Hand-over after the visit to the toy brand. They sell under their own name and have everything made under contract.

They want a radio-controlled toy that folds from a low racing car into an upright robot, and back, at the press of a button. It comes with a transmitter shaped like a steering wheel. Children from about six will use it indoors on hard floors. They plan 60,000 sets a year.

What it has to do:
- Drive and steer in both forms, at 1 m/s or more as a car, and turn round in a hallway 1.2 m wide.
- Change form in under 2 s.
- As a car, stay within 270 x 160 x 115 mm. As a robot, stand at least 150 mm tall.
- Arms and shoulder armour are posed by hand and stay put. The face lights up.
- A parent can correct a car that pulls to one side, without tools.

What it has to survive: a child leaning on the middle of the car with 100 N. As a robot it may give way under a hand, but nothing may break. The powered folding must also yield to a finger.

What it has to fit: the brand's own rechargeable pack, 51 x 43.4 x 14.6 mm, 3.6 V, 700 mAh, on a two-pole plug. It is charged outside the toy, and one charge must give 45 minutes of play. The transmitter takes a 9 V block and is at most 150 mm wide for small hands. Car and transmitter with batteries weigh under 700 g.

Rules: EN 71-1, EN IEC 62115 and the 27 MHz toy band. Batteries sit behind doors that need a tool, and the screws must not get lost.

The maker is a plastics moulder with a hand assembly line: screwdrivers and small presses, no welding of plastics. Its moulds open along one line, and every slide slows the cycle.

---

**Getting taller without losing the wheels**

The hard requirement is the pair of heights: under 115 mm as a car, over 150 mm as a robot, driving and steering in both. Standing the car on its rear wheels gives height, but lifts the steered wheels off the floor. A rigid chassis with a torso that swings up is simpler. Its pivot would lie about 55 mm above the floor, and a torso of 67 mm from pivot to crest reaches only 122 mm. A 95 mm torso would do, but lying back it would run into the wing.

So I break the chassis in the middle. Two halves of 82 mm from axle to hinge form an arch. At 9° slope the axles are 162 mm apart; at 42° they are 122 mm apart and the hinge has risen 82 × (sin 42° − sin 9°) = 42 mm. The torso is geared to the fold, 10:34, so it gains 19° on the front half while that half tips up 33°. The crest then stands at 169 mm; in car form the top of the head lies at 101 mm.

The pack is the heaviest single item and goes low in the front half, between steering and hinge. The drive and the receiver go in the rear half.

**Folding, and giving way**

The car weighs about 430 g, or 4.2 N. Taking all of it at the hinge, the worst part of the stroke, with the halves at about 30°, needs 2.1 N × 71 mm = 0.15 N m. A worm drive would hold the form, but a leaning hand would then load its teeth. Gearing straight to the hinge makes the holding torque the same everywhere. I choose a crank of 12 mm throw, a 24.5 mm rod and a 20 mm lever. Near the ends of its swing the crank gains leverage, and it stops short of dead centre, so it can still be pushed back.

A toothed clutch on the crank starts to climb at 0.16 N m and slips at 0.2. Mid-stroke the linkage gives at least 20 × 0.76 / (12 × 0.99) = 1.28, so the 0.16 N m puts 0.20 N m on the hinge against 0.15 needed. At rest as a robot it gives 20 × 0.77 / (12 × 0.34) = 3.8, so the arch yields at about 0.75 N m, or some 20 N on top besides the toy's own weight.

The motor is a 130 size wound to 8 ohm, through 4.5³ × 3.25 = 296:1. At 105°/s the 124.5° swing takes 1.2 s. A slipping clutch puts 0.2 N m / 10.4 mm = 19 N on the last wheel, so that stage is module 0.8 and 4 mm wide; the stages before it are module 0.5 and 2 mm wide. Two leaf switches end the swing.

A leaning child must not load this train in car form. The front half's cheeks reach past the hinge and rest on two lugs of the rear half. With 100 N on the hinge, each axle carries 50 N, and the lugs share 50 × 81 / 13.7 = 296 N. At a lug's root that is 148 N × 4.5 mm on a section 4.2 × 6.9 mm, about 20 MPa. ABS yields at some 40 MPa, but the sum leaves out the lug's sharp foot and the thin wall behind it. The foot needs a radius, and the stress there has to be worked out.

As a robot the cheeks stand about 15 mm off these lugs, and on the way down they would close on a finger with at least 0.2 N m × 1.28 / 13.7 mm = 19 N, or toward the 296 N above if a child leans on the toy with 100 N. So each lug carries a moulded guard, 3.5 mm thick and curved round the hinge axis. It fills the gap out to 13.6 mm from the axis, and slides into the hollow cheek as the arch closes. It spans 68° against the fold's 66°, so its tip never leaves the cheek. The ledges left beside it are under 3 mm wide: too narrow for a fingertip to enter, but they may still nip skin.

The torso needs its own release. Its gear sector carries it by two cones in a V groove, drawn in by an 18 N spring. They hold 18 × tan 30° × 4.4 mm = 46 mN m before friction, against about 28 mN m from a 70 g torso lying back. The lift teeth lie behind a shield, in a slot 7.4 mm wide.

**Driving and steering**

One motor drives a solid rear axle through 4.5 × 4.4 = 19.8:1. At 450 rpm, 54 mm tyres give 1.27 m/s, and 16 mN m gives 0.6 N of push. Two motors could steer by speed alone, but scrubbing a four-wheeled car round costs current that this pack lacks. The front wheels therefore steer on kingpins, 23° and 27° to lock.

A third motor moves a rack on the tie rod: 2.8 mN m × 4.5 / 2 mm = 6.3 N, about 5.6 N after losses. A hairpin spring centres it with 1.4 to 1.8 N. A position sensor would avoid stalling the motor, but adds parts and leads. I let it stall against moulded stops, pulsed at 57 %, on about 1 W. The kingpins lean in robot form and lift the nose at lock. I estimate another 1.9 N for that, more than the pulsed 3.2 N leaves, so there the pulses first widen to full supply for 0.3 s. A lever under the nose shifts the spring's anchor by ±6° in clicks of 2°.

All three motors stalled take 1.5 + 0.9 + 0.45 = 2.85 A, within the 3 A plug and switch. The drive has its own 0.5 A resettable fuse.

**Materials and moulds**

At 60,000 sets, moulds pay for nearly every shape. Shells, armour and rims are ABS, mostly with 1.6 mm walls and about 1° of draft, split so that most features face the opening line. Cross holes, as for hinge pin, wheel pins and gun muzzles, still need slides; their number and cycle time have to be settled with the moulder. The bumper is PA6 because it takes the knocks, the wing PP because it must bend, the lens PC. Gears, knuckles, crank, rod and tie rod are acetal, which runs well on steel, and on itself when greased. Tyres are moulded natural rubber, stretched over the rims. Axle and pins are steel wire, knurled where they are pressed in. Motors, switches, plugs, gear pins and screws are bought.

The arms turn in the halved shoulder barrel against squeezed O-rings, which are meant to hold any pose. The shoulder guards use smaller rings.

The transmitter is a 130 mm wheel in two shells. One silicone mat springs two thumb sticks and three buttons and closes their contacts. The block sits in a box at the back.

**Twelve leads over a hinge**

Supply, steering, gearbox and lamp need twelve leads to the receiver. They cross close to the hinge axis, where folding takes up less than 10 mm of slack, and the rear shells keep them in a row at 1.2 mm pitch. They end in keyed plugs, no two alike.

**Building and opening it**

The gearbox is built and greased as a unit, then laid into the front half with knuckles, tie rod and steering motor. The upper shell closes over them. One 75 mm pin, pressed in from the right, joins the halves. The torso closes round its pivots and the arms. The leads are plugged in, and the receiver's coil is peaked and all functions tried while the tail is still open. The tail's top, the rear wheels with their covers, the shoulder guards and the chest follow. Tail, torso and transmitter open with a screwdriver; for the front half the hinge pin has to be driven out first. Both battery doors hook in and have one captive screw.

**Against the brief**

- Car size: met, about 245 x 143 x 101 mm over screw heads and wing, arms laid forward; about 153 mm wide with the wheels at full lock.
- Robot height: met, 169 mm at the crest.
- Speed: met by calculation, 1.27 m/s.
- Turning: about 0.92 m over the bumper on paper. The solid axle pushes wide, so to be tested.
- Driving and steering as a robot: provided. The tie rod needs about 1.8 + 1.9 = 3.7 N of the motor's 5.6 N; to be tested. After 0.3 s the pulsed 3.2 N and about 1 N of motor drag must hold it; if they don't, the pulses have to stay wider.
- Change of form: met by calculation, 1.2 s.
- Posing, face lamp, trim without tools: provided; holding friction to be tested.
- 100 N on the car: not shown yet; to be load-tested with radii at the lugs' feet. The tightest place that I have worked out is the left end of the hinge pin, which bears on a single 1.6 mm wall at about 25 MPa.
- Yielding to hand and finger: designed in, with guards in the gaps between cheeks and lugs; to be tested, also for skin nipped beside the guards. These nearly fill the hollow cheeks and can't get wider, so the ledges would then need covers of their own. The slip torque depends on the grease on the clutch.
- Pack: fits, with 0.4 mm to spare in depth and 0.7 mm in length, and comes out for charging.
- 9 V block: the thickest standard one, 17.5 mm, leaves 0.1 mm in the box. That is less than moulding tolerance, so the box must get deeper.
- Play time: 0.7 Ah / (0.5 + 0.28 + 0.02 A) = 52 minutes with steering held over. Met by calculation.
- Transmitter width: met, 130 mm.
- Mass: 560 g estimated, met.
- Doors: met, one captive screw each.
- EN 71-1: missed while ribs and bosses in the shells have sharp feet; with radii there, to be tested.
- EN IEC 62115, radio band: to be tested.

Trade-offs I accept: a torso forced well out of its groove must be pushed home by hand, and every receiver coil needs peaking on the line.

Still open: as a robot the nose clears the floor by under 5 mm, so it stays on smooth floors; the brand has yet to say if that will do. At full lock one wheel can stand about 7 mm off the floor; if the robot then tips or steers badly, the tie rod's stops must move in. Ribs and bosses in the shells have sharp feet, which a drop test may find. A shell that cracks there leaves a child with sharp edges, so before release the feet need radii of about a quarter of the wall, at the price of slight sink marks outside. The model printed below doesn't have these radii. They have to be worked out foot by foot: how large a radius fits beside screws, gears and leads, and where its sink mark would show.

design.py (build123d, millimetres) builds the pieces and their assembly, and ends with product, the parts list, where each made piece names the folder of its shop programs. Its other words: bodies: what moves as one, the first standing still; joins: how the copies of a body hold; joints: a tree, each at 0 in the pose drawn; flexible: thin and springy; stops: copies that meet at the end of a range; loops: pins that close a linkage; couples: gears, screws, belts and cables; followers: pushed along until they touch; rolls: how it runs on the floor; springs: their two ends; cables: drawn only; order: each copy with the way it comes from, and how far; show: about six seconds of the product at work; along: threaded on before the wire is fixed; beside: lies by the product; window: a spring in windows of both bodies; bends: pressed aside as the other moves; limbs: a latch, tab or flap that bends as part of its piece; yearly: how many are made in a year; spec: the ratings, loads, sizes and flows of such a product; drives: what moves each axis. Part 1 of 5:

FILE: design.py
"""Radio-controlled toy that folds from a racing car into a robot, and its transmitter."""

import functools
import itertools
import math
from bisect import bisect

from build123d import *


# ---- Mouldings and screws
WALL = 1.6
DRAFT = 1.0
CREASE = 0.2  # facets that differ by less are one
SHUT_OFF = 4  # lean of the edges along which cavity and core meet
PLAY, GRIP = 0.2, 0.04  # running clearance; interference on a steel pin, whose knurl bites 0.1 deeper
SCREW, PILOT, CLEAR, HEAD_ROOM = 2.3, 1.8, 2.6, 5.0  # thread-forming screws for plastics
FLANGE_SCREW, SCREW_FLANGE = 6, 6  # length and flange of the washer-head screws that keep a turning piece on its pin
BOSS, WELL = 4.8, 7.6  # screw boss; tube round a sunk screw head
NEST, CUP_BOSS, SEAT = 1, 7.2, 2.4  # a boss enters a cup in the other shell so far, and locates it; the boss round the cup; from the parting to a sunk head
DOOR_THICK, DOOR_THREAD, DOOR_NECK, DOOR_BITE, DOOR_SCREW_LENGTH = 2, 2.5, 1.9, 2.8, 8  # both battery doors, and their captive M2.5 screws
INSERT, KEEPER, INSERT_BOSS = (3.5, 4), (4.5, 0.5), 6.8  # brass insert and retaining washer of those screws
SHAFT, GEAR_PIN = 3.0, 2.0  # axles and hinge pins; ISO 2338 gear pins

# ---- Skeleton: two chassis halves of one length, hinged at the top of the arch
TYRE_R, TYRE_IN, TYRE_OUT, TYRE_SHOULDER = 27, 40.8, 68, 8.5
HALF = 82  # from each axle to the fold hinge
RAISED, FLAT = 42, 9  # slope of the halves in robot form and in car form
HINGE = (HALF * math.cos(math.radians(FLAT)), HALF * math.sin(math.radians(FLAT)))  # (y, z) in the front half
FOLD = 2 * (RAISED - FLAT)
LIFT_MODULE, LIFT_PINION, LIFT_WHEEL, LIFT_ANGLE = 0.8, 10, 34, 57  # sector that lifts the torso
TORSO_LENGTH, TORSO_ANGLE = 27, 37  # from its pivot to the shoulder axis
ARM_RAISED, GUN_RAISED = 52, 7  # the blaster's upper arm, ahead of the other; its gun, above level
GUARD_TILT = 32

# ---- Gears
MODULE, BACKLASH = 0.5, 0.1
PINION, WHEEL, LAST_PINION, LAST_WHEEL = 8, 36, 10, 44
SHIFT, LAST_SHIFT = 0.4, 0.3
STAGE = MODULE * (PINION + WHEEL) / 2  # the play in the bores adds about 0.1
LAST_STAGE = MODULE * (LAST_PINION + LAST_WHEEL) / 2
OUTPUT_MODULE, OUTPUT_PINION, OUTPUT_WHEEL = 0.8, 8, 26  # last stage of the fold: 19 N on a tooth when the clutch slips
OUTPUT_STAGE = OUTPUT_MODULE * (OUTPUT_PINION + OUTPUT_WHEEL) / 2
WHEEL_WIDTH, PINION_WIDTH, SHORT_GEAR, LONG_GEAR, LAST_WIDTH = 2, 3.8, 5.5, 7.5, 4

# ---- Bought parts
MOTOR_D, MOTOR_FLATS, MOTOR_LENGTH, MOTOR_NOSE, MOTOR_CAP, MOTOR_SHAFT = 20, 15, 25, 6, 10, 9.5  # 130 size
SWITCH_BODY, SWITCH_KNOB, SWITCH_PITCH, SWITCH_TRAVEL = (6.6, 12.7, 6.4), 3.9, 4.7, 2.2  # SS12D06
CELL_D, PACK_LENGTH = 14.6, 51  # three AA cells (IEC HR6) in their sleeve
PACK_PLUG, PLUG_ENTRY = (4, 16, 6.5), 4  # the pack's plug in its socket, and how far it enters
# JST sockets: pitch, wall beyond an outer pin, length ahead of the pins and behind them, height, depth of the mouth, and what the plug stands out
JST = {"PH": (2, 1.95, 6.25, 1.35, 4.8, 4.85, 2), "PH top": (2, 1.95, 6, 0, 4.5, 4.85, 2), "XH": (2.5, 2.45, 9.2, 2.3, 6.1, 5, 2.75)}

# ---- Wheels and their covers; z is the distance from the middle of the car
RIM_R, RIM_LIP, LIP_THICK, RIM_HUB, TYRE_WALL = 18, 19.5, 1.2, 6.6, 2.3
TYRE_STRETCH, RIM_BARB = 0.8, 0.6  # its beads are so much smaller than the rim; the ring behind which the outer one seats
RIM_FILLET, GATE_RIB = 0.8, 15.2  # in the corners of the web; a rim is gated on a rib that runs in to this radius
TREAD_COUNT, TREAD_DEPTH = 9, 0.9
TREAD_SLASHES = [(-5, 58, 15), (5, -58, 15)]  # place across the tread, angle, length
DISC_R, DISC_IN, DISC_OUT, DISC_DIMPLE = 20.5, 68.7, 70.3, 0.4
DISC_PANELS = [(25, 9, 16, 7), (95, 9, 16, 9), (205, 10, 15, 5), (240, 10, 15, 5)]  # angle, from, to, width
DISC_RING = (5.2, 6.4)  # groove round the rear hub
MUDGUARD_R, MUDGUARD_IN = 30.3, 38.7
DROP_AT, DROP_R, DROP_CROWN = (4, 4), 27.4, 14.8  # the front guard is a teardrop, domed about a centre that lies off the axle
DROP_NOSE = [(37, 14.6), (44, 13.4, 8), (54, 1.5, 6), (66, 11, 12), (72, 12.5)]  # (z, x) of its leading edge
DROP_TAIL = [(4.6, 72), (8.6, 62, 14), (8.6, 46, 8), (6.5, 36)]  # (y, z) of its trailing edge
DROP_SLOTS = [(12, 14.2, 52, 65), (17, 19.2, 52, 64.5)]  # y from, to; z from, to
PETAL, PETAL_CROWN, PETAL_SLOT = [(-11, 72), (-16.5, 64, 4), (-14, 46, 4), (-3.5, 46, 4), (-1, 64, 4), (-1, 72)], 11, (-9.6, -7.4, 52, 62)  # (y, z) of the small petal behind it
REAR_GUARD_SPAN, REAR_GUARD_GAP = (17, 147), (114, 23)
REAR_GUARD_SLOTS = [(10.3, 12.3, 50, 66), (15, 17, 50, 66)]
REAR_GUARD_WALL = 2.2
COVER_LUG = (-33.2, 5.5)  # screw of the rear cover, (y, z) in the rear half
AXLE_END, FRONT_HUB_IN = 62, 49.2
PIN_HEAD, WHEEL_PIN, SECTOR_PIN, TORSO_PIN = 5.4, 28.5, 20, 15
PIN_POINT, KNURL, HINGE_POINT = 0.8, 7, 2.5  # lead-in and knurled length of the pins and the axle; the long point of the hinge pin

# ---- Front half, as it lies in car form: origin on the front axle, its shells part at z = 0
NOSE_TOP, NOSE_FLOOR, LEDGE_TOP = 13, 13, 6
NOSE = [(18, -17, 0), (18, 30, 0), (17.6, -16.2, NOSE_TOP), (17.6, 29, NOSE_TOP)]
LEDGE = [(18.7, -26, 0), (18.7, -10, 0), (18.4, -25.7, LEDGE_TOP), (18.4, -10.3, LEDGE_TOP)]
STEP = [(9.6, -25.6, 0), (9.6, -8, 0), (9.3, -25, 11.9), (9.3, -9, 11.9)]
KEEL = [(18.7, -26, 0), (18.7, 16, 0), (18.4, -25.7, 8), (18.3, -21.5, NOSE_FLOOR), (18.3, 15, NOSE_FLOOR)]
RAIL_PLAN = [(24.5, 8.5), (38.3, 70), (38.3, 97.5)]
RAIL_TOP = [(24.2, 8.8, 8), (20, 9, 11.6), (22, 26, 16.2), (37.6, 70, 26), (33, 70, 30.5), (33, 89, 35), (33, 96.5, 34), (37.6, 96.6, 31)]
RAIL_END, FORK_HALF, DECK_WINDOW = 74.9, 30, (22.5, 39)
CHEEK_TOE = [(y, HINGE[1] - (y - HINGE[0]) * math.tan(math.radians(FLAT))) for y in (89.2, 99)]  # it rests on the rear half's stop in car form
CHEEK_UNDER = [(RAIL_END, -1), (RAIL_END + 0.5, 2), (86, 6, 6), *CHEEK_TOE, (99, -1)]
HINGE_PIN, PIN_SEAT = 75, 37.8  # its length; the face of each cheek that a head bears on
KINGPIN, WISHBONE_TIP = (39.5, 0), 3.5
UPPER_WISHBONE, LOWER_WISHBONE = (-12, -0.5, 12.3), (-16, -2, 11.3)  # root from, to; height
SHELL_SCREWS = [(21.5, -6.5), (27.4, 40)]
BUMPER_SCREW = (15, -22)
BELLY_FROM, BELLY_SLOPE = 20, 10  # the underside rises toward the hinge
BAY = (22.5, 20, 73.3, 15.2)  # half width, from, to, depth: for the flat pack of three AA cells
PACK_FROM, PLUG_AT, PLUG_POCKET = 21.5, 60, (27.6, 46)
LEAD_HOLE = (22.9, 27.5, 64, 71.5)  # in the pocket's roof: it passes the battery socket
DOOR_SCREW, DOOR_HOOKS, HOOK_WIDTH, DOOR_SLIDE = (21, 16), [(-BAY[0], 27), (-BAY[0], 63), (32.2, 64)], 6, 1.15  # one at each corner
DOOR_EAR = (35.4, 61)  # x to, y from
SIDE_BOX, SWITCH_AT = (-37.3, 36, 63), (-31.5, 54)
GEARBOX_FOOT, FOOT_SEAT = (0, 36), 12
CHEST_SCREW, CHEST_SEAT = (0, 28), 19
ORNAMENT_SCREW, ORNAMENT_PEG = (0, 15), (0, -8)

# ---- Steering
STEER_MOTOR_FACE, STEER_WHEEL_AT = 6, 11
TIE_ROD, TIE_ROD_LOW, TRAVEL, RACK_RELIEF = (13.6, 16.6), -6, 5.4, 0.6
TIE_PEG, FENDER_POST, FENDER_SEAT = (35, 13), (34.6, 12.6), 10
SPRING_POST, TRIM_PEG, SPRING_PEG = (-9.5, -3), 8.5, 4.6
HAIRPIN_WIRE, HAIRPIN_TURNS, HAIRPIN_PITCH, HAIRPIN_LEG, HAIRPIN_AT = 0.7, 3.5, 0.85, 20.5, -10.7
HAIRPIN_PRELOAD = 45  # degrees: 1.4 N on the tie rod at straight ahead and 1.8 N at full lock; the idle motor drags 1 N
STOP_LUG, STOP_RIB = 10.6, 4.2  # the tie rod's lug ends each lock on the edge of a rib so long
TRIM_RANGE, TRIM_PIVOT, TRIM_THICK = 6, 4.2, 2.2
TRIM_CLICK, TRIM_TOOTH, TRIM_NOTCH = 2, (18.2, 20.2), 0.4  # degrees a notch; the tooth, from the pivot; depth: it clicks at 0.1 N m, and the spring asks 0.04

# ---- Bumper and nose ornament
BUMPER = [(0, -35.5, 45), (21, -40.5, 22), (33, -53, 1.6), (54, -43.5, 30), (65.5, -31.5, 1.6), (48, -36, 30), (28, -33, 14), (19, -24.5, 3), (19, -18, 3.4), (10.2, -18, 2), (10.2, -26.3, 2.5)]
BUMPER_DISH = (-10, 22, 19)  # centre y, flat to this radius, slope beyond
BUMPER_THICK, BUMPER_RIM, BUMPER_RIB, BUMPER_KEEL = 2.4, 2, 6.5, 6  # the rib on its rear edge and the keel underneath run out at the tips
BUMPER_REAR = [(0, -29.5), (14, -29.5), (28, -37.5), (48, -39), (67, -32), (67, -10)]
KEEL_RUN = [(18.9, -26.3), (27, -34.2), (53, -38.4), (53, -40), (26.2, -36), (18.2, -28.1)]
BUMPER_SLOTS = [((38, -46.6), -24), ((40, -42.4), -24)]
# Rows (y, half width, top, fullness), and the depth of the dome at each end
ORNAMENT = [(-17.6, 4.8, 17.6, 5), (-15, 4.9, 19.8, 5), (-9, 5, 21.2, 5), (-5, 5.5, 21.3, 4), (-2.2, 7.4, 21.2, 2.8), (0.4, 11, 21, 2.4), (3.2, 13.4, 20.8, 2.6), (5.6, 12.8, 20.4, 2.6), (8, 10.4, 18.6, 2.6), (10.4, 9.8, 18.2, 2.6), (12.6, 10.6, 18.6, 2.8), (14.8, 13.9, 20.3, 3), (17, 14.2, 20.4, 3), (24, 13.6, 20, 3)], (0, 6)
ORNAMENT_BAND = [(3.6, 11.6, 18.2, 2.8), (10, 12.8, 19, 2.8), (17, 12.6, 18.8, 2.8)], (0, 0)  # sunk in the waist
ORNAMENT_SPINE = [(-7, 4.2, 21.6, 4), (0, 4.4, 22, 4), (7, 3.8, 21.8, 4), (12, 4.4, 21.8, 4), (19, 5, 21.2, 4)], (4, 4)
ORNAMENT_RIPPLES, ORNAMENT_SLOT = (-2, 2, 6, 10), [(5.8, 17, 0.6), (10.6, 16, 0.6), (10.6, 18, 0.6), (5.8, 19, 0.6)]

# ---- Fold gearbox: x and y are the front half's y and z, z runs across the car
CRANK_AT, CRANK_THROW, ROD_LENGTH, LEVER_LENGTH, LEVER_MIDDLE = (54.5, 27.3), 12, 24.5, 20, 95
TRAIN_ANGLES = (0, 94, -7, 98)  # from the crank to each pin in turn, and on to the motor
FOLD_MOTOR_TURN, FOLD_MOTOR_FACE = 29, -9.5
GEAR_LEVELS, OUTPUT_LEVEL = (-11.7, -14.3, -16.9), -8.4
GEAR_PIN_LENGTHS, GEAR_PIN_FOOT = (20, 16, 14), 18.4  # the pins stand in blind holes at both ends
CASE = [(40.8, 12.5, 3), (72, 15, 6), (84, 24, 4), (90.5, 34, 4), (96, 49, 3), (96, 60.5, 1.8), (80.5, 60.5, 3), (40.8, 38.5, 12)]
CASE_DEPTH, CASE_STEP, LID_TOP = 19.5, 11.2, 5.5
CASE_DEEP = [(60, 5), (110, 5), (110, 70), (54, 70), (56, 35, 3), (48, 31, 4), (48, 23, 4), (57, 20, 3)]
LID_TOWER = [(70.6, 34.2, 5), (110, 55.8), (110, 70), (50.4, 70)]
CASE_SCREWS = [(44.2, 16.3), (52.3, 41), (80, 24.6)]
CHEST_SCREWS, CASE_TOP, GEARBOX_NOTCH = (16, 92), 60.5, (86.6, 29.2)
HEX, JOURNAL, CRANK_PIN = 3, 7, 4.2
CRANK_LEVEL, ROD_LEVEL, LEVER_LEVEL, SECTOR_LEVEL, SECTOR_END = 6, 9.3, 12.6, 18.8, 22.8
CRANK_HUB, SHAFT_HEAD, COLLAR_JOURNAL = 0.7, (5.4, 1.1), 6.8  # where crank and cam abut; the shaft's head; the collar in the case
SHAFT_GRIP = 0.06  # interference of the acetal pieces on the crank shaft
CLIP_GROOVE, CLIP_SLOT, CLIP_THICK, CLIP_D, SHAFT_TIP = 2.3, 0.65, 0.6, 6, 1.2  # DIN 6799 2.3
CLUTCH_DOGS, CLUTCH_R, DOG_HEIGHT = 6, 4.8, 0.7  # dogs, gear teeth and bores, crank journals and rod eyes get silicone grease at assembly; the switches stay dry
CAM_LOBES = (7.1, 6.8)  # of robot form and car form: the second meets its blade near the root, and lifts it less
CLUTCH_SPRING = (0.8, 6.6, 7.4, 10.5)  # wire, outside, fitted, free: 19 N, so the dogs start to climb at 0.16 N m and slip at 0.2
LEAF_BODY, LEAF_SCREW, LEAF_PIP, LEAF_LEVELS = (-11.3, -6, 4.4, 8.4), (-9, 6.4), (-6.9, 7.4), (-1.5, 0.9)  # from the crank's centre
LEAF_AT, LEAF_THICK, LEAF_GAP, LEAF_TIP = 6.2, 0.1, 0.6, 3.5
LEAF_TURNS, LOBE_LEAD = (5, 185), 15  # the switches of robot form and car form; each closes as its lobe comes within so many degrees of the top
LEVER_TAIL, TAIL_WIDTH, LEVER_THICK, SECTOR_RIM = 14, 7.2, 3, 10.5
LEVER_SHIELD = [(8.6, 0), (8.6, 9.5, 5), (-6, 11.5), (0, 0)]  # beside the lift teeth: they lie in a slot too narrow for a finger
SECTOR_DOG, SECTOR_DOG_D, SECTOR_DOG_HEIGHT, SECTOR_DOG_FLANK = 4.4, 3.8, 0.8, 30  # a cone on each side of the pin carries the torso by a groove in its leg; the sector slides out of it on its pin
SECTOR_HUB, SECTOR_YOKE, SECTOR_WEB = 16.6, (6.6, 4.4), (-3.8, 2)  # half length and width under the cones; the web's edges, set off so that the released torso's back plate passes
TORSO_SPRING, SPRING_SEAT = (0.8, 5.2, 5.4, 6.5), 31.8  # wire, outside, fitted, free: the torso gives way before a lift tooth is overloaded

# ---- Chest armour, in the front half's frame: humps (points, edge radius), and its rim seen from the side
CHEST = [
    ([(6, 23.8, 22), (7.4, 29.7, 31.8), (13.3, 37.8, 39.3), (6, 40.5, 44), (6, 46, 44), (13, 46, 39)], 1),
    ([(23.8, 27.2, 18), (22.3, 27.8, 22.7), (27.3, 37, 22.5), (24, 34.5, 29.7), (22.3, 39.5, 33.8), (23.5, 47, 29), (7, 27.2, 25), (9, 38.5, 37.6), (12, 48, 39)], 1.5),
    ([(22.8, 41, 28), (29.7, 63.8, 36), (20.3, 57, 51.2), (17, 40, 37.8), (6, 41, 42.4), (15, 57, 52.6), (26, 76, 44), (19, 74, 57)], 3),
    ([(21.6, 72, 63.4), (8, 72, 66.6), (21.6, 97.5, 63.2), (8, 97.5, 63.8)], 1.8),
]
BREAST_AXIS, BREAST = (79, 32), [(0, 38.8, 50), (25.6, 34.6, 5), (27, 0.5)]  # (y, z); its section (x, radius)
BREAST_PLAN = [(0, 43.5, 9), (18.5, 59), (28, 66), (28, 80.5)]
COLLAR_RIB = [(7.6, 79, 67.4), (13.4, 79, 66.5), (11, 97, 65.2), (15.2, 97, 64.9)]
COLLAR_TAB, NECK_NOTCH = [(18.6, 84, 64.6), (21.4, 84, 64), (19, 97.3, 65.6), (21.4, 97.3, 65.2)], [(8, 94.5, 1), (11.4, 99)]
CHEST_RIM = [(15, 17.1), (26, 17.1), (47, 23.8), (89, 45), (95, 57.5), (99, 58)]
CHEST_VENTS = [[(11.8, 34.7), (22, 32.2), (19.7, 29.2), (9.4, 31.2)], [(3.6, 43.6), (8, 43.6), (16.5, 56)]]
CHEST_NICHE, NICHE_FLOOR = [(23.8, 52.4, 0.3), (27.4, 62, 0.3), (20.8, 57.3, 0.3)], 40.4  # in each flank
CHEST_SLOTS = [(4.6, 37.2, 39.3), (3.5, 32.9, 35), (1.7, 48.4, 53)]  # half width, from, to
CHEST_GEM, CHEST_STUDS = (70.5, 6.5), [(15, 66), (18.5, 72)]

# ---- Rear half: origin on the rear axle, -y toward the hinge, its shells part at z = 0
LEG_HALF, LEG_FRONT, LEG_TOP, KNUCKLE_IN = 29.5, -73, 5.2, 23
HINGE_EYE = [(-HALF - 5, -5, 4.9), (-HALF + 3, -5, 4), (LEG_FRONT - 0.3, 0), (LEG_FRONT + 4, 0), (LEG_FRONT + 4, 7), (LEG_FRONT, 7), (-HALF - 5, 4, 4.9)]  # (y, depth)
FOLD_STOP = (37.6, -70.4, -66.2, 7.4)
FINGER_GUARD = (32.2, 35.7, 7, 13.6, 4)  # on each stop, it keeps fingers from under the cheek: x from, to; radii about the hinge; depth of its root
TAIL_HALF, TAIL_TOP = 36, 14
LEG_PLAN, TAIL_PLAN = [(LEG_HALF, LEG_FRONT, 0), (LEG_HALF, -20, 0)], [(TAIL_HALF, -37, 0), (TAIL_HALF, 17, 0), (31, 22, 0)]
LEG_UPPER = [(29.2, -72.7, LEG_TOP), (29.2, -21, LEG_TOP)]
LEG_LOWER = [(29.2, -72.7, 7.6), (29.1, -68, 9.2), (29, -21, 16.8)]
TAIL_UPPER = [(35.7, -36.6, 10), (35.6, -31, TAIL_TOP), (35.6, 15, TAIL_TOP), (30, 21, 11)]
LEG_RAIL = [(28.2, -62.4, 4.4), (23, -62.4, 5.4), (27.2, -50, 9.8), (23.4, -50, 10.4), (28.2, -31, 9), (26.4, -31, 13.4), (20.6, -31, 13.6), (17.6, -31, 9)]
LEG_SPINE, LEG_LOUVRES = [(6, -66, 5.4), (7, -54, 7.8), (9.5, -31, 12.6), (13, -31, 9.6)], (-58, -53.5, -49, -44.5, -40)
TAIL_LOWER = [(35.6, -36.6, 11), (35.4, -22, 21), (35.4, 7, 19), (35.7, 16.7, 10), (30.5, 21.6, 7)]
LEG_SCREW, TAIL_SCREW, COWL_SCREWS = (25.3, -67), (26, 12), [(0, -10), (0, 8)]
TOE_SCREW, HEEL_SCREW, WING_FOOT, WING_BOSS = (24.2, -3), (25, 6.3), 3, 8  # the wing's screws, from above and from inside
DRIVE_MOTOR_FACE, DRIVE_WHEEL_AT, AXLE_GEAR_AT = 12, 14.3, 17
BUSH_D, BUSH_FLANGE = 6, 9
BOARD, BOARD_AT, BOARD_THICK = (52, 30), (0, -49.3, -4.8), 1.6
BOARD_SCREWS, GLOW_LEDS = (23, 11), (8, 11.5)  # from the board's middle
HARNESS_WINDOW, HARNESS_GRIP, WIRE_PITCH = (-21.5, -6), 1.05, 1.2
# Series, ways, pin 1 and turn of each socket; no plug fits another one
SOCKETS = {"Supply": ("XH", 2, (-22.5, 2), 0), "Steering": ("PH", 3, (-14.5, 2), 0), "Gearbox": ("PH", 6, (-5.5, 2), 0), "Lamp": ("PH", 2, (9.5, 2), 0), "Drive": ("PH", 4, (5, 12.6), -90)}
AERIAL_PAD = (23.5, 2)
# Rows (y, half width, top, fullness), and the depth of the dome at each end
COWL = [(-23, 15, 19.5, 3), (-8, 18, 21.5, 3), (15, 17.5, 21.5, 3)], (10, 7)
COWL_RIDGE = [(-19, 5.5, 23, 2.6), (-5, 7, 26, 2.6), (13, 6.5, 25.5, 2.6)], (9, 6)
COWL_POD, COWL_POD_AT = ([(-16, 4.6, 23, 2.2), (-2, 5.6, 26.5, 2.2), (14, 5, 25, 2.2)], (9, 6)), 12
COWL_RIBS = (-9, -5.5, -2, 1.5, 5)
FIN_HEEL = (20, 25, 28)  # y; z from, to
FIN = [(-6.5, TAIL_TOP), (-6.5, 18), (0, 27, 4), (-7.5, 37, 4), (-8, 53, 6), (8, 77, 1.4), (12, 60, 6), (11, 51.5, 1), (15, 46, 1.5), (14.5, 37.5, 2), (FIN_HEEL[0], FIN_HEEL[2]), FIN_HEEL[:2], (14, TAIL_TOP)]  # (y, z)
FIN_ROOT, FIN_LEAN, WING_BLADE = 28, 16, [(-5, 37, 0.7), (10.6, 48.2, 0.7), (9.4, 49.9, 0.7), (-6.2, 38.7, 0.7)]

# ---- Torso: origin on the shoulder axis, y up its parting, z to the front
BARREL_R, BARREL_END, CAP_R, CAP_END = 11, 33.3, 9.4, 39.7
TORSO_LEG, HIP_BLOCK = (23, 29.5, 5.5), (32, -17, 7.5)  # x from, to, half depth; x to, y from, half depth
GUARD_PIVOT, LUG_R, LUG_DEPTH, LUG_PLINTH = (28, 20.3), 4.4, 7, (21.6, 33, 14.5, 7.8)  # x from, to; y to; depth
THRUST_RING = (6, 30.2)  # by which the left leg bears on its cheek
LUG_FLOOR, GUARD_BUSH, BUSH_KEY = 2.2, (4.2, 3, 6.4, 1.2), (1.2, 2.9)  # under the friction ring; the bush's diameter and reach, and its flange's; its key
NECK_PLATE, NECK_FRONT, NECK_BACK = (10, 33), 2, 4.5
BACK_PLATE = [(24.7, -2, 7.8), (24.7, -28.5, 7.4), (21.6, -2, 10.4), (21.6, -28.5, 9.8)]  # between the legs, over linkage and leads
BACK_VAULT = [(25, -2.4, 7.8), (25, -34, 7.4), (22, -2.4, 10.4), (22, -34, 9.8)]  # its hollow runs out through the lower end
BACK_PACK, BACK_RIBS = [(13, -3, 10), (10, -6, 13.2), (7.5, -20, 12), (9, -25.5, 9.6)], (-9, -12.5, -16)
TORSO_SCREWS, HIP_SEAT, HEAD_SCREW = [(27.5, -13), (19, 0)], 6.9, (6, 28.5)
ARM_JOURNAL, ARM_STUB, ARM_FLANGE, ARM_TAB = 9, 6.25, 12, 7.4
O_RING_AT, FLANGE_AT = 29, (35.3, 37.8)
ARM_STOPS = [(-2.8, 0, 3), (-0.7, 2, 3)]  # y from, to; depth in the front shell and in the back one
ARM_SWING, GUARD_SWING, GUARD_ON_BLASTER = (-71, 51), (-36.8, 27.2), 35.5  # a guard ends at the head, and on the upper arm under it

# ---- Head, in the torso's frame
HEAD_PARTING = 12
HEAD_PLAN = [(6, 39.3), (12, 36.5), (15.2, 28), (15.6, 18), (14.8, 5)]
FACE = [(5, 38, 20), (10.5, 35, 22), (6, 33, 26.5), (12.5, 27.5, 25), (0, 28, 28.4), (13.4, 17, 23), (0, 17, 27.2), (13.2, 6.6, 18.5)]
MASK = [(13.2, 20, 24.4), (13.2, 8.6, 22.8), (7.8, 3.2, 23.6), (4, 20, 28.2), (4, 8.6, 26.6), (4, 3.2, 25.2)]
JAW = [(13.8, 12, 18.6), (13.8, 5.6, 18.2), (8.2, 0.8, 19.4), (4, 0.8, 21), (4, 12, 22.5)]
HELMET = [(5, 38, 6), (10.5, 35, 5), (9.5, 32.5, NECK_FRONT), (12.5, 24, NECK_FRONT), (14.5, 18, 6), (11, 10, NECK_FRONT)]
HELMET_NECK = [(20, 0), (20, 9.6), (12.4, 9.6), (9.5, BARREL_R + 1.5, 2)]  # cut away over the barrel
BROW = [(0, 24.8, 31), (0, 28, 30.6), (12, 26.4, 27.2), (11.5, 29.6, 26), (21.5, 27, 16.5), (20.5, 28.6, 15.5)]
HEAD_GEM = [(0, 26.8, 31.4), (6.2, 30, 29.4), (6.2, 34.2, 27.4), (0, 34.6, 28.4)]
CREST = [(6, 36, 25), (0, 37.5, 25.5), (6, 39, 19), (0, 40.3, 19), (6, 39.4, 13), (0, 40.4, 13)]
EAR_PLATE, EAR_X = [(6, HEAD_PARTING), (6.8, 17.4, 3), (13, 21.6, 8), (25, 22.4, 5), (26.2, HEAD_PARTING)], 16.9  # (y, z) of the arch round each ear, and its face
EAR, EAR_AT = [(0, 10), (2, 10), (4.5, 21, 8), (2.4, 24.4), (0, 24.4)], (14.6, 16.8)  # (radius, y) of the drop in it; (x, z) of its axis
VISOR_WINDOW, VISOR_BACK = [(0, 20.6), (11, 21.4), (11.6, 25.4), (0, 23.8)], 21
FACE_LAMP, CHEEK_SLOT, VISOR_REST = (0, 16.3), [(9.2, 16), (9.7, 18.2), (15, 16), (15, 13.6)], (6.5, 15.5)
LAMP_HOLE = (-3.4, 3.4, 14.2, 19.6)  # in helmet and neck: it passes the lamp's plug

# ---- Shoulder guard: origin on its pivot, x along the blade, z outward, y toward the back
GUARD_TAB, GUARD_EYE = 3.2, 5.4
GUARD_CHANNEL = (3.5, 6.8)  # the tab's two flanges: x from, y to
# Blade, band and fin: rows (x, y front, y back, z), and the radius of their edges. The blade sweeps forward over the shoulder
GUARD = [
    ([(0, -14.6, 5.6, 14), (0, -10.4, 1.4, 19.6), (16, -19.6, -0.4, 14.5), (16, -15.5, -4.5, 19.6), (26, -19.8, -6.8, 13.5), (26, -16.8, -9.8, 18.2), (32, -17.8, -12.8, 12), (31.6, -16.7, -13.7, 16.6)], 2.2),
    ([(-8, -11.3, 7.5, 12), (-6.5, -9.2, 4.6, 21.3), (2.5, -13.4, 4.6, 20.2), (5.6, -17.8, 7.7, 7), (-8, -11.5, 7.7, 5)], 1.2),
    ([(-19.6, -2, 1, 25.4), (-18.6, -6, 5, 14), (-11, -9.4, 6.4, 6), (-4, -11, 6, 12), (-5, -8, 2, 20.6)], 1),
]
GUARD_FIN_END = [(-22.6, -1.2, 0.8, 26), (-21.6, -4.6, 4.2, 14)]  # the fin's hollow runs out through its end
GUARD_RIBS = [(-6.8, -5), (3.5, 5.2)]
GUARD_RIM = [(-21, 26), (-17.6, 12), (-11, 3), (-6, 2.4), (-2, 4.8), (5, 5), (17, 7.8, 40), (33, 6.6)]
GUARD_VENTS = [(-16.6, -9.6, 16), (-15.6, -9.6, 12.2), (-13.2, -9.6, 8.4)]  # x from, to; z
HORN, GUARD_DOME = ((-3, -4.4), 19, 30, 4.4), ((15.3, -9.8), 14.8, 7)  # place, from, to, radius; place, z, radius

# ---- Arms: origin on the shoulder axis
ELBOW_D, ELBOW_BEND, ARM_DROP, ARM_KEY = 10, 6, 24, (4.4, 6.8)
ARM_X = CAP_END + 0.2 + ELBOW_BEND  # the forearm's shells part here; their x is to the back, y up, z outward
POD_PLAN = [(14, -24), (7, -17), (-10, -17.5), (-31, -26.2), (-36, -30), (-36, -44.8), (-4, -43.6), (11, -38)]
POD = [(9, -26, 11), (4, -21, 10.4), (-10, -21, 11.6), (-34, -30.6, 9.4), (-34, -43.2, 9.4), (-5, -41, 11.6), (7, -35, 11)]
CUFF, CUFF_TOP, CUFF_LIP = (-47, -26, -47, -24), 10, 4.8  # x from, to; y from, to. Its lips reach over the inner shell
# The plate on the back of the hand: rows (x, y from, y to, height, fullness), the depth of the dome at each end, and where it stands
GAUNTLET, GAUNTLET_FOOT = ([(-61.5, -43.6, -29.4, 6.6, 3), (-49, -44.4, -28.4, 9.6, 2.8), (-38, -44, -28, 11.2, 2.6), (-18, -41.2, -26.4, 11.6, 2.4), (5, -36.5, -25.5, 9.6, 2.2)], (6, 10)), 4.8
GAUNTLET_SLOT = (-55.6, -53, -40.4, -32.4)
FOREARM_DEPTH = 6.2  # of the inner shells
INNER_PLAN = [(13, -24.6), (6.6, -18), (-9.8, -18.5), (-30, -26.8), (-35, -30.4), (-35, -44), (-4, -42.8), (10.2, -37.4)]  # the left one's flat side
FIST, FIST_BACK = (-60, -47.5, -45, -28), 4.4  # x from, to; y from, to; by which it stands past the parting
FINGERS, FINGER_ENDS, FINGER_TOP = 4, (-62, -52.5), 7.3
THUMB, PEG_HOLE = (-57.6, -48.2, -28.7, 4.4, 2.9), (-54, -1, 3.6)  # x from, to; y; z; radius. The hole for a weapon's peg: x, z, diameter
# The right forearm is drawn along its gun
SHIELD_FRONT = -62
SHIELD = [(SHIELD_FRONT, -26.6, -7.8, 8, 3.2), (-50, -28.4, -7.2, 11.4, 2.8), (-34, -30.2, -7, 13.4, 2.6), (-22, -30.4, -7.2, 13.4, 2.6), (-5, -29, -8, 12.6, 2.6)], (0, 11)
SHIELD_SPINE, SPINE_FOOT = ([(-56, -21.6, -13.6, 8.4, 3), (-40, -23.6, -12.4, 11.6, 3.4), (-28, -24.4, -12, 12.4, 3.4), (-11, -23.6, -12.8, 11.4, 3)], (9, 8)), 6
SHIELD_STUD, ARM_SLEEVE = (-36, -18), (12.8, 12)  # the sleeve round the upper arm: its diameter, and where it starts
BLASTER_RIBS, BLASTER_RIB_SPAN = (-58, -54, -50), (-22, -12.5)
BARRELS = [(-14, 11.4, -80), (-22.4, 7, -72)]  # y, diameter, muzzle
POD_SCREWS, SHIELD_SCREWS = [(2, -34), (-34, -35.5)], [(-28, -23.4), (-43, -15)]

# ---- Transmitter: origin in the middle of its wheel, y up, z to the front, its shells part at z = 0
TX_AT, TX_LEAN = (-139, -88, 43.05), 19.2
RING, RING_SPAN = (50, 56.5, 65), (-37, 254)  # inner band from, grip from, outside; start and angle
BAND_TOP, RING_TOP, WEB_TOP = 6.5, 9, 6
HORN_PLAN = [(52.6, -37), (41, -46, 0), (34.5, -44), (34, -37), (41.5, -26), (50, -31)]
HUB_AT, HUB_R, HUB_FACE_R, HUB_TOP = (0, 0), 41.5, 37.6, 11
HUB_NOTCH = [(10.5, -26, 1.5), (28, -46)]
WEBS, WINDOW_END = [(62, 56), (-14, 38), (156, 38)], 5  # start and angle; by which the round end of a window reaches further
RING_BAND, HUB_ARC, STICK_RING = (38.6, 4.2), (30, 36, -58, 45), (9.9, 11.1)
GRIPS = [(-33, 71), (48, 16), (77, 26), (116, 16), (142, 71)]
SIDE_PAD, TOP_PAD = (43, 50, -6, 13), [(0, 44.6, 30), (12, 43, 1.5), (15.5, 48.6, 1), (0, 51.8, 40)]
PAD_FLUTES = (10, 3.3, 51.1)  # count, degrees apart, radius
CARRIER, CARRIER_THICK = (53, 58.6), 1.5
TX_SCREWS = [(44, 41.3), (43, -36), (27, 20)]
STICK_PLATE = [(28, -5.5, 11), (32.6, 2.5), (35, 2.5, 0.8), (35, 11, 0.8), (32.6, 11), (27.5, 20.4, 11), (7, 20.4, 1), (0, 16.5, 4)]
STICK_AT, STICK_D, STICK_LENGTH, STICK_SWING, STICK_FOOT = (18.5, 7.4), 7.6, 19, 15, 6.5
PLATE_TOP, PLATE_SCREWS, PLATE_SEAT = 6, [(0, 0), (0, 11)], 8.7
BUTTONS, BUTTON_D, BUTTON_TRAVEL = [(-17, 26.3), (0, 27.5), (17, 26.3)], 7.6, 1.2
BADGE, BADGE_DOTS, RIM_DOTS = [(4.5, 20.6, 3), (11, 36, 2), (11, 41, 1)], [(2.3, 36), (7, 35.5)], [-24, -33, -42, -51]
TRAPEZOID = [(4.5, -10, 3), (10.3, -23.3, 0.6)]
TX_BOARD, TX_BOARD_AT, TX_BOARD_SCREWS = [(30.5, -12), (30.5, 14), (23, 14), (23, 30), (20, 32.6)], 1, [(0, -7), (9, 19.5), (-9, 19.5)]
SNAP_SOCKET, WHIP_PAD = (21.5, -9.2), (7, 30)
MAT_THICK, MAT_SQUEEZE, MAT_SPIGOT, DOME_D, DOME_HIGH = 1, 0.15, 3.8, 7.4, 3
BATTERY_BOX, BATTERY_FLOOR, BATTERY_BACK, TX_DOOR_SCREW = (27.6, -37, -4.4), -6, -25.2, (0, -1.4)  # for a 9 V block
BLOCK_AT, HATCH_HOOKS, HATCH_SLIDE, SNAP_WINDOW = (-2.5, -19.5, -16.4), (12, 18), 1.5, (19, 25.8, -12, -6.4)
WHIP_D, WHIP_LENGTH, WHIP_FOOT = 4, 132, 61.7
COLLAR_NECK, WHIP_FLAT = 6.6, (1.5, 6)  # the collar's hexagon in the shells and the whip's flat in the collar keep it from turning
COLLAR_FLOOR, WHIP_THREAD, WHIP_TAPPED, TAG = 2, 2, 5.5, (4.4, 0.3)  # an M2 screw holds the whip and its solder tag


# ---------------------------------------------------------------- Features


def sin(degrees):
    return math.sin(math.radians(degrees))


def cos(degrees):
    return math.cos(math.radians(degrees))


def tan(degrees):
    return math.tan(math.radians(degrees))


def polar(radius, angle, centre=(0, 0)):
    return (centre[0] + radius * cos(angle), centre[1] + radius * sin(angle))


def flip(points):
    return [(-p[0], *p[1:]) for p in points]


def two(spot):
    return [spot, *flip([spot])]


def whole(half):
    """The corners on the +X side, followed by their mirror images."""
    return [*half, *flip([p for p in half[::-1] if p[0]])]


def rect(x0, x1, y0, y1, r=0):
    return [(x0, y0, r), (x1, y0, r), (x1, y1, r), (x0, y1, r)]


def outline(corners, inset=0.0, z=0.0):
    """A closed wire through corners (x, y) or (x, y, radius), moved inward by inset."""
    spots = [Vector(c[0], c[1], z) for c in corners]
    hand = math.copysign(1, sum(a.cross(b).Z for a, b in zip(spots, spots[1:] + spots[:1])))
    ends, edges = [], []
    for k, (spot, corner) in enumerate(zip(spots, corners)):
        come, go = (spot - spots[k - 1]).normalized(), (spots[(k + 1) % len(spots)] - spot).normalized()
        turn = math.atan2(come.cross(go).Z, come.dot(go))
        spot += Vector(0, 0, hand).cross(come + go) * (inset / (1 + come.dot(go)))
        if len(corner) > 2 and corner[2]:
            r = max(corner[2] - inset * math.copysign(1, turn * hand), 0.1)
            reach = r * math.tan(abs(turn) / 2)
            ends.append((spot - come * reach, spot + (go - come).normalized() * (r / math.cos(turn / 2) - r), spot + go * reach))
        else:
            ends.append((spot,))
    for here, after in zip(ends, ends[1:] + ends[:1]):
        if len(here) > 1:
            edges.append(Edge.make_three_point_arc(*here))
        if (after[0] - here[-1]).length > 1e-5:
            edges.append(Edge.make_line(here[-1], after[0]))
    return Wire(edges)


def pad(corners, z0, z1, draft=DRAFT, inset=0.0):
    """The outline at z0, drawn to z1; it narrows on the way by the draft."""
    if not draft:
        return Solid.extrude(Face(outline(corners, inset, z0)), (0, 0, z1 - z0))
    return Solid.make_loft([outline(corners, inset, z0), outline(corners, inset + abs(z1 - z0) * tan(draft), z1)], ruled=True)


def block(x0, x1, y0, y1, z0, z1):
    return pad(rect(x0, x1, y0, y1), z0, z1, 0)


def across(corners, x0, x1):
    """A side profile (y, z), drawn along X."""
    return Plane.YZ * pad(corners, x0, x1, 0)


def along(corners, y0, y1):
    """A front profile (x, z), drawn along Y."""
    return Plane.XZ * pad(corners, -y0, -y1, 0)


def rod(start, end, d, draft=0.0):
    """A cylinder of diameter d at start; with draft it narrows toward its end."""
    way = Vector(end) - Vector(start)
    at = Plane(start, z_dir=way)
    return Solid.make_cone(d / 2, d / 2 - way.length * tan(draft), way.length, at) if draft else Solid.make_cylinder(d / 2, way.length, at)


def post(at, d, z0, z1, draft=0.6):
    return rod((*at[:2], z0), (*at[:2], z1), d, draft)


def bore(at, d, z0, z1):
    return post(at, d, z0, z1, 0)


def boss(at, tip, root, d=BOSS):
    """A boss of diameter d at its tip, which thickens toward its root."""
    return post(at, d, tip, root, -0.6)


def rib(x0, x1, y0, y1, tip, root):
    return pad(rect(x0, x1, y0, y1), tip, root, -0.6)


def tied_boss(at, toward, tip, root):
    """A boss with a web to the wall that lies in the direction toward."""
    return fused(boss(at, tip, root), rib(0, 4.6, 0.1 - BOSS / 2, BOSS / 2 - 0.1, tip, root).rotate(Axis.Z, toward).translate(at))


def pilot(at, mouth, end):
    return post(at, PILOT + 0.05, mouth, end, 0.55)


def clearance(at, narrow, wide, d=CLEAR):
    return post(at, d, narrow, wide, -0.6)


def spigot(at, z=0.0, way=-1):
    """The tapered end of a boss, which stands past the parting at z."""
    return post(at, BOSS, z, z + way * NEST, 8)


def cup(at, z=0.0, way=1):
    return post(at, BOSS + 0.1, z, z + way * NEST, 8)


def door_screw_hole(at, face, slide, end):
    """From the face that a door lies on: a slot, in which the undone screw slides with the door, and the insert's bore behind it."""
    half = DOOR_THREAD / 2 + 0.2
    slot = pad(rect(-half, half + slide[0], -half, half + slide[1], half - 0.1), face - 1, face + DOOR_BITE, 0).translate(at)
    return [slot, bore(at, INSERT[0], face + DOOR_BITE, end)]


def keeper_hole(at, face):
    return [bore(at, DOOR_THREAD + PLAY, face - 5, face), bore(at, KEEPER[0] + 0.1, face - KEEPER[1] - 0.05, face + 1)]


def cross(at, d, x0, x1):
    """A cylinder along X through (y, z)."""
    return rod((x0, *at), (x1, *at), d)


def turned(profile, start=0, angle=360):
    """A profile (radius, z), revolved about Z."""
    return Solid.revolve(Face(Plane.XZ * outline(profile)), angle, Axis.Z).rotate(Axis.Z, start)


def dot(a, b):
    return a[0] * b[0] + a[1] * b[1] + a[2] * b[2]


@functools.cache
def facets(points, draft):
    """The planes (normal, distance) that lie on the points from above, and those that fall away from their rim with draft."""
    ways, found = [], []
    for a, b, c in itertools.combinations(points, 3):
        u, v = [q - p for p, q in zip(a, b)], [q - p for p, q in zip(a, c)]
        way = [u[k - 2] * v[k - 1] - u[k - 1] * v[k - 2] for k in range(3)]
        size = math.copysign(math.hypot(*way), way[2])
        if abs(size) > 1e-6 and way[2] / size > sin(draft + 0.5):
            ways.append(([w / size for w in way], 3))
    for a, b in itertools.permutations(points, 2):
        run = math.dist(a[:2], b[:2])
        if run > 1e-6 and abs(lean := tan(draft) * (a[2] - b[2]) / run) < 0.5:
            bearing = math.atan2(b[1] - a[1], b[0] - a[0]) + math.acos(lean)
            ways.append(([cos(draft) * math.cos(bearing), cos(draft) * math.sin(bearing), sin(draft)], 2))
    for way, least in sorted(ways, key=lambda w: (w[1], -w[0][2])):
        height = max(dot(way, p) for p in points)
        on = [p for p in points if height - dot(way, p) < 1e-7]
        if len(on) >= least and not any(dot(way, w) > 0.99 and all(h - dot(w, p) < (CREASE if least > 2 and way[0] * w[0] >= 0 else 1e-5) for p in on) for w, h in found):
            found.append((way, height))
    return found


def faceted(planes):
    """The solid that lies behind all the planes."""
    faces = []
    for way, height in planes:
        at = Plane(Vector(way) * height, z_dir=way)
        corners = [tuple(at.from_local_coords(polar(900, 120 * k))) for k in range(3)]
        for other, limit in planes:
            past, inside = [dot(other, c) - limit for c in corners], []
            for k, (corner, gap) in enumerate(zip(corners, past)):
                if min(gap, past[k - 1]) < -1e-7 and max(gap, past[k - 1]) > 1e-7:
                    inside.append([p + (q - p) * gap / (gap - past[k - 1]) for p, q in zip(corner, corners[k - 1])])
                if gap <= 1e-7:
                    inside.append(corner)
            corners = inside
        if len(corners) > 2:
            faces.append(Face(Wire.make_polygon([tuple(c) for c in corners])))
    return Solid(Shell(faces))


def crown(points, floor, inset=0.0, r=0.0, draft=DRAFT):
    """A faceted hump over the points, standing on z = floor with drafted sides and edges of radius r. With inset: the room under a wall that thick."""
    r = max(r - inset, 0)
    hump = faceted([*((way, height - inset - r) for way, height in facets(tuple(points), draft)), ((0, 0, -1), 2 * r - floor)])
    return hump.offset_3d(None, r, kind=Kind.ARC).split(Plane.XY.offset(floor), Keep.TOP) if r else hump


def arch(x, y0, y1, top, fullness, floor, slope):
    """A section across X that stands on the floor from y0 to y1, and leans in by slope. Fullness 2 is an ellipse, 6 nearly square."""
    middle, half, high = (y0 + y1) / 2, (y1 - y0) / 2, top - floor
    lean, power = min(slope * high, 0.6 * half), 2 / fullness
    rise = [abs(sin(k / 2)) ** power if 0 < k < 360 else 0 for k in range(361)]
    fine = [Vector(x, middle + (half - lean * r) * math.copysign(abs(cos(k / 2)) ** power, cos(k / 2)), floor + high * r) for k, r in enumerate(rise)]
    run = [0, *itertools.accumulate((b - a).length for a, b in zip(fine, fine[1:]))]
    spots = [(bisect(run, s := run[-1] * k / 12) - 1, s) for k in range(1, 12)]
    points = [fine[0], *(fine[i] + (fine[i + 1] - fine[i]) * ((s - run[i]) / (run[i + 1] - run[i])) for i, s in spots), fine[-1]]
    tangents = [Vector(0, -lean, sign * high).normalized() * (run[-1] / 12) for sign in (1, -1)]
    return Wire([Edge.make_spline(points, tangents, parameters=list(range(13)), scale=False), Edge.make_line(points[-1], points[0])])


def domed(row, depth):
    """The rows that close an end over depth."""
    x, y0, y1, top, fullness = row
    middle, half = (y0 + y1) / 2, (y1 - y0) / 2
    return [(x + depth * (1 - math.sqrt(1 - f * f)), middle - half * f, middle + half * f, top * f, fullness) for f in (0.2, 0.3, 0.4, 0.5, 0.6, 0.7, 0.8, 0.87, 0.93, 0.97, 0.99, 1)]


def evenly(rows, count=22):
    """Rows at even steps, on curves that pass through the given ones and never overshoot them."""
    steps = [math.hypot(b[0] - a[0], max(abs(v - u) for u, v in zip(a[1:4], b[1:4]))) for a, b in zip(rows, rows[1:])]
    rates = [[(v - u) / h for u, v in zip(a, b)] for a, b, h in zip(rows, rows[1:], steps)]
    slopes = [rates[0], *([2 * p * q / (p + q) if p * q > 0 else 0 for p, q in zip(a, b)] for a, b in zip(rates, rates[1:])), rates[-1]]
    found = []
    for i in range(count):
        s, k = i * sum(steps) / (count - 1), 0
        while k < len(steps) - 1 and s > steps[k]:
            s, k = s - steps[k], k + 1
        t, h = s / steps[k], steps[k]
        found.append([(1 + 2 * t) * (1 - t) ** 2 * a + t * (1 - t) ** 2 * h * p + t * t * (3 - 2 * t) * b + t * t * (t - 1) * h * q for a, b, p, q in zip(rows[k], rows[k + 1], slopes[k], slopes[k + 1])])
    return found


def neighbours(rows):
    return zip(rows[:1] + rows[:-1], rows, rows[1:] + rows[-1:])


def hull(rows, domes, inset=0.0):
    """A smooth hump along X through rows (x, y from, y to, height, fullness), standing on z = 0 with draft.
    domes: the depth over which each end closes, or 0 for a flat end. With inset: the room under a wall that thick."""
    rows = [(r[0], *(r[i] + sign * inset * math.hypot(1, (b[i] - a[i]) / (b[0] - a[0])) for i, sign in ((1, 1), (2, -1), (3, -1))), r[4]) for a, r, b in neighbours(rows)]
    ends = [r[0] - sign * 5 * bool(dome) for r, dome, sign in zip((rows[0], rows[-1]), domes, (1, -1))]
    for sign, dome in zip((1, -1), domes):
        first, *rest = rows[::sign]
        if dome:
            rows = (domed((first[0] + sign * inset, *first[1:]), sign * (dome - inset)) + rest)[::sign]
    floor = -1 if inset else 0
    steep = lambda a, b: min(math.hypot(1, max(abs(b[1] - a[1]), abs(b[2] - a[2])) / (b[0] - a[0])), 4)
    hump = Solid.make_loft([arch(*r, floor, tan(2) * steep(a, b)) for a, r, b in neighbours(evenly(rows))])
    return hump if all(domes) else both(hump, pad(rect(*ends, -99, 99), floor - 0.5, 40, inset=inset + 0.05))


def lengthwise(rows, domes, floor, inset=0.0):
    """A hull along Y through rows (y, half width, top, fullness), standing on z = floor."""
    return hull([(y, -half, half, top - floor, fullness) for y, half, top, fullness in rows], domes, inset).rotate(Axis.Z, 90).translate((0, 0, floor))


def under(shape):
    """The same shape, mirrored to lie below z = 0."""
    return shape.mirror(Plane.XY)


def pair(*shapes):
    return [*shapes, *(s.mirror(Plane.YZ) for s in shapes)]


def fused(first, *others):
    return first.fuse(*others)


def less(shape, *tools):
    return Compound(shape.solids()).cut(*tools)


def both(shape, other):
    """What the two shapes have in common."""
    return Compound((shape & other).solids())


def join(*shapes):
    add(list(shapes))

def cut(*shapes):
    add(list(shapes), mode=Mode.SUBTRACT)


def keep(shape):
    add(shape, mode=Mode.INTERSECT)


def teeth(count, module, shift=0.0, first=0.0, only=None):
    """The face of an involute wheel, 20 degrees, with a tooth at the angle first; only: so many teeth round that one."""
    pitch = module * count / 2
    base, tip, root = pitch * cos(20), pitch + module * (1 + shift - 0.15 * (shift > 0)), pitch - module * (1.25 - shift)
    involute = lambda r: math.degrees(math.tan(a := math.acos(min(base / r, 1))) - a)
    half = lambda r: math.degrees((math.pi / 2 + 2 * shift * tan(20) - BACKLASH) / count) + involute(pitch) - involute(r)
    numbers = range(count) if only is None else range(-(only // 2), only - only // 2)
    edges = []
    for k in numbers:
        at = first + 360 * k / count
        flank = lambda s: [polar(r, at + s * half(r)) for r in (root, (max(root, base) + tip) / 2, tip)]
        edges += [Edge.make_three_point_arc(*flank(-1)), Edge.make_line(flank(-1)[2], flank(1)[2]), Edge.make_three_point_arc(*flank(1)[::-1])]
        if only is None or k != numbers[-1]:
            edges.append(Edge.make_line(flank(1)[0], polar(root, at + 360 / count - half(root))))
    if only:
        edges += [Edge.make_line(edges[-1] @ 1, (0, 0)), Edge.make_line((0, 0), edges[0] @ 0)]
    return Face(Wire(edges))


# ---------------------------------------------------------------- Bought parts


def make_screw(length):
    with BuildPart() as screw:
        join(turned([(0, -length), (0.25, -length), (SCREW / 2, 1.84 - length), (SCREW / 2, 0), (2.2, 0), (2.2, 1.1), (1.45, 1.9), (0, 1.9)]))
        cut(pad(rect(-1.2, 1.2, -0.3, 0.3), 2, 0.8, 8), pad(rect(-0.3, 0.3, -1.2, 1.2), 2, 0.8, 8))
    return screw.part


def make_flange_screw(length):
    with BuildPart() as screw:
        join(turned([(0, -length), (0.25, -length), (SCREW / 2, 1 - length), (SCREW / 2, 0), (SCREW_FLANGE / 2, 0), (SCREW_FLANGE / 2, 0.5), (2.1, 0.5), (1.6, 1.3), (0, 1.3)]))
        cut(pad(rect(-1.2, 1.2, -0.3, 0.3), 1.4, 0.3, 8), pad(rect(-0.3, 0.3, -1.2, 1.2), 1.4, 0.3, 8))
    return screw.part


def make_whip_screw():
    with BuildPart() as screw:  # ISO 7045 M2 x 6
        join(turned([(0, -6), (0.75, -6), (WHIP_THREAD / 2, -5.75), (WHIP_THREAD / 2, 0), (2, 0), (2, 0.7), (1.2, 1.6), (0, 1.6)]))
        cut(pad(rect(-1, 1, -0.25, 0.25), 1.7, 0.6, 8), pad(rect(-0.25, 0.25, -1, 1), 1.7, 0.6, 8))
    return screw.part


def make_door_screw():
    neck, tip = DOOR_BITE - DOOR_SCREW_LENGTH, -DOOR_SCREW_LENGTH
    with BuildPart() as screw:  # ISO 7045 head
        join(turned([(0, tip), (DOOR_NECK / 2, tip), (DOOR_THREAD / 2, tip + 0.3), (DOOR_THREAD / 2, neck), (DOOR_NECK / 2, neck), (DOOR_NECK / 2, 0), (2.5, 0), (2.5, 0.9), (1.45, 2.1), (0, 2.1)]))
        cut(pad(rect(-1.3, 1.3, -0.3, 0.3), 2.2, 0.9, 8), pad(rect(-0.3, 0.3, -1.3, 1.3), 2.2, 0.9, 8))
    return screw.part


def tube(outside, inside, length):
    with BuildPart() as ring:
        with BuildSketch():
            Circle(outside / 2)
            Circle(inside / 2, mode=Mode.SUBTRACT)
        extrude(amount=length)
    return ring.part


def make_keeper():
    return tube(KEEPER[0], DOOR_NECK + PLAY, KEEPER[1])


def make_insert():
    with BuildPart() as insert:
        join(bore((0, 0), INSERT[0], 0, -INSERT[1]))
        cut(bore((0, 0), DOOR_THREAD, 0, -INSERT[1]))
    return insert.part


def make_solder_tag():
    d, thick = TAG
    with BuildPart() as tag:
        join(bore((0, 0), d, 0, thick), pad(rect(-0.9, 0.9, -d, 0, 0.8), 0, thick, 0))
        cut(bore((0, 0), WHIP_THREAD + PLAY, 0, thick))
    return tag.part


def plug_nose(series, ways, play=0.0):
    """What enters the socket: the housing, and the key on top that lets it in one way only."""
    pitch, side, ahead, _, high, deep, _ = JST[series]
    span = pitch * (ways - 1)
    return [block(0.6 - side - play, span + side - 0.6 + play, -ahead, deep - ahead, 0.6, high - 0.6 + play), block(span / 2 - 0.6 - play, span / 2 + 0.6 + play, -ahead, deep - ahead, 1, high)]


def make_socket(series, ways):
    """Origin at pin 1 on the board, its mouth toward -y; the pins are left out."""
    pitch, side, ahead, behind, high, _, _ = JST[series]
    with BuildPart() as socket:
        join(block(-side, pitch * (ways - 1) + side, -ahead, behind, 0, high))
        cut(*plug_nose(series, ways, 0.03))
    return socket.part


def make_lead_plug(series, ways):
    pitch, side, ahead, _, high, _, proud = JST[series]
    with BuildPart() as plug:
        join(*plug_nose(series, ways), block(0.05 - side, pitch * (ways - 1) + side - 0.05, -ahead - proud, -ahead, 0.3, high))
    return plug.part


def make_clip():
    with BuildPart() as clip:
        with BuildSketch():
            Circle(CLIP_D / 2)
            Circle(CLIP_GROOVE / 2, mode=Mode.SUBTRACT)
            with Locations((CLIP_D / 2, 0)):
                Rectangle(CLIP_D, 1.94, mode=Mode.SUBTRACT)
        extrude(amount=CLIP_THICK)
    return clip.part


def make_dowel(length):
    with BuildPart() as dowel:
        Cylinder(GEAR_PIN / 2, length, align=(Align.CENTER, Align.CENTER, Align.MIN))
        chamfer(dowel.edges().filter_by(GeomType.CIRCLE), 0.2)
    return dowel.part


def make_motor_case():
    with BuildPart() as case:
        with BuildSketch():
            Circle(MOTOR_D / 2)
            Rectangle(MOTOR_D, MOTOR_FLATS, mode=Mode.INTERSECT)
        extrude(amount=-MOTOR_LENGTH)
        join(bore((0, 0), MOTOR_NOSE, 0, 1.6), bore((0, 0), MOTOR_CAP, -MOTOR_LENGTH, -MOTOR_LENGTH - 2))
        cut(bore((0, 0), GEAR_PIN + 0.1, -MOTOR_LENGTH - 1, 2))
    return case.part


def make_motor_rotor():
    with BuildPart() as rotor:
        join(bore((0, 0), GEAR_PIN, -MOTOR_LENGTH - 0.9, MOTOR_SHAFT))
    return rotor.part


def make_led():
    with BuildPart() as led:
        join(turned([(0, 0), (1.9, 0), (1.9, 1), (1.5, 1), (1.5, 5.16, 1.45), (0, 5.16)]), block(-1.5, -1, -0.25, 0.25, -4, 0), block(1, 1.5, -0.25, 0.25, -4, 0))
    return led.part


def make_pack():
    with BuildPart() as pack:
        with BuildSketch(Plane.XZ):
            with GridLocations(CELL_D - 0.2, 0, 3, 1):
                Circle(CELL_D / 2)
            Rectangle(2 * CELL_D, CELL_D - 3)
        extrude(amount=-PACK_LENGTH)
    return pack.part


def pack_plug_nose(play=0.0):
    wide, high = PACK_PLUG[0] / 2 - 0.6 + play, PACK_PLUG[2] / 2 - 0.6 + play
    return along([(-wide, -high), (wide, -high), (wide, high - 1), (wide - 1, high), (-wide, high)], 2 - PLUG_ENTRY, 2)


def make_battery_socket():
    wide, long, high = (size / 2 for size in PACK_PLUG)
    with BuildPart() as socket:
        join(block(-wide, wide, -long, 2, -high, high))
        cut(pack_plug_nose(0.03))
    return socket.part


def make_battery_plug():
    wide, long, high = (size / 2 for size in PACK_PLUG)
    with BuildPart() as plug:
        join(block(-wide, wide, 2, long, -high, high), pack_plug_nose())
    return plug.part


def make_switch_body():
    width, length, height = SWITCH_BODY
    half, slot = SWITCH_KNOB / 2 + 0.05, (SWITCH_KNOB + SWITCH_TRAVEL) / 2
    with BuildPart() as body:
        Box(width, length, height, align=(Align.CENTER, Align.CENTER, Align.MIN))
        join(*(block(-0.25, 0.25, k * SWITCH_PITCH - 0.6, k * SWITCH_PITCH + 0.6, height, height + 3) for k in (-1, 0, 1)))
        cut(block(-half, half, -slot, slot, -1, 3))
    return body.part


def make_switch_knob():
    with BuildPart() as knob:
        join(block(-SWITCH_KNOB / 2, SWITCH_KNOB / 2, -(SWITCH_KNOB + SWITCH_TRAVEL) / 2, (SWITCH_KNOB - SWITCH_TRAVEL) / 2, -5, 2.95))
    return knob.part


def leaves():
    """The two springy blades, joined where the body holds them."""
    root, (z0, z1) = LEAF_BODY[1] - 1, LEAF_LEVELS
    return less(block(root, LEAF_TIP, LEAF_AT, LEAF_AT + 2 * LEAF_THICK + LEAF_GAP, z0 + 0.1, z1 - 0.4), block(root + LEAF_THICK, 9, LEAF_AT + LEAF_THICK, LEAF_AT + LEAF_THICK + LEAF_GAP, -9, 9))


def make_leaf_switch():
    x0, x1, y0, y1 = LEAF_BODY
    low, top = LEAF_LEVELS
    with BuildPart() as switch:
        join(pad([(x0, y0, 1.8), (x1, y0, 0.8), (x1, y1), (x0, y1, 1.8)], low, top, 0), bore(LEAF_PIP, 1, top, top + 1))
        cut(leaves(), bore(LEAF_SCREW, SCREW + 0.1, low, top))
    return switch.part


def make_switch_leaf():
    with BuildPart() as leaf:
        join(leaves())
    return leaf.part


def make_o_ring(inside, cord):
    with BuildPart() as ring:
        Torus((inside + cord) / 2, cord / 2)
    return ring.part


def make_block_battery():
    with BuildPart() as battery:  # IEC 6F22
        Box(46, 26.4, 17)
        fillet(battery.edges().filter_by(Axis.X), 2)
        join(cross((-6.35, 0), 5.8, 23, 25.5), cross((6.35, 0), 8, 23, 25.5))
    return battery.part
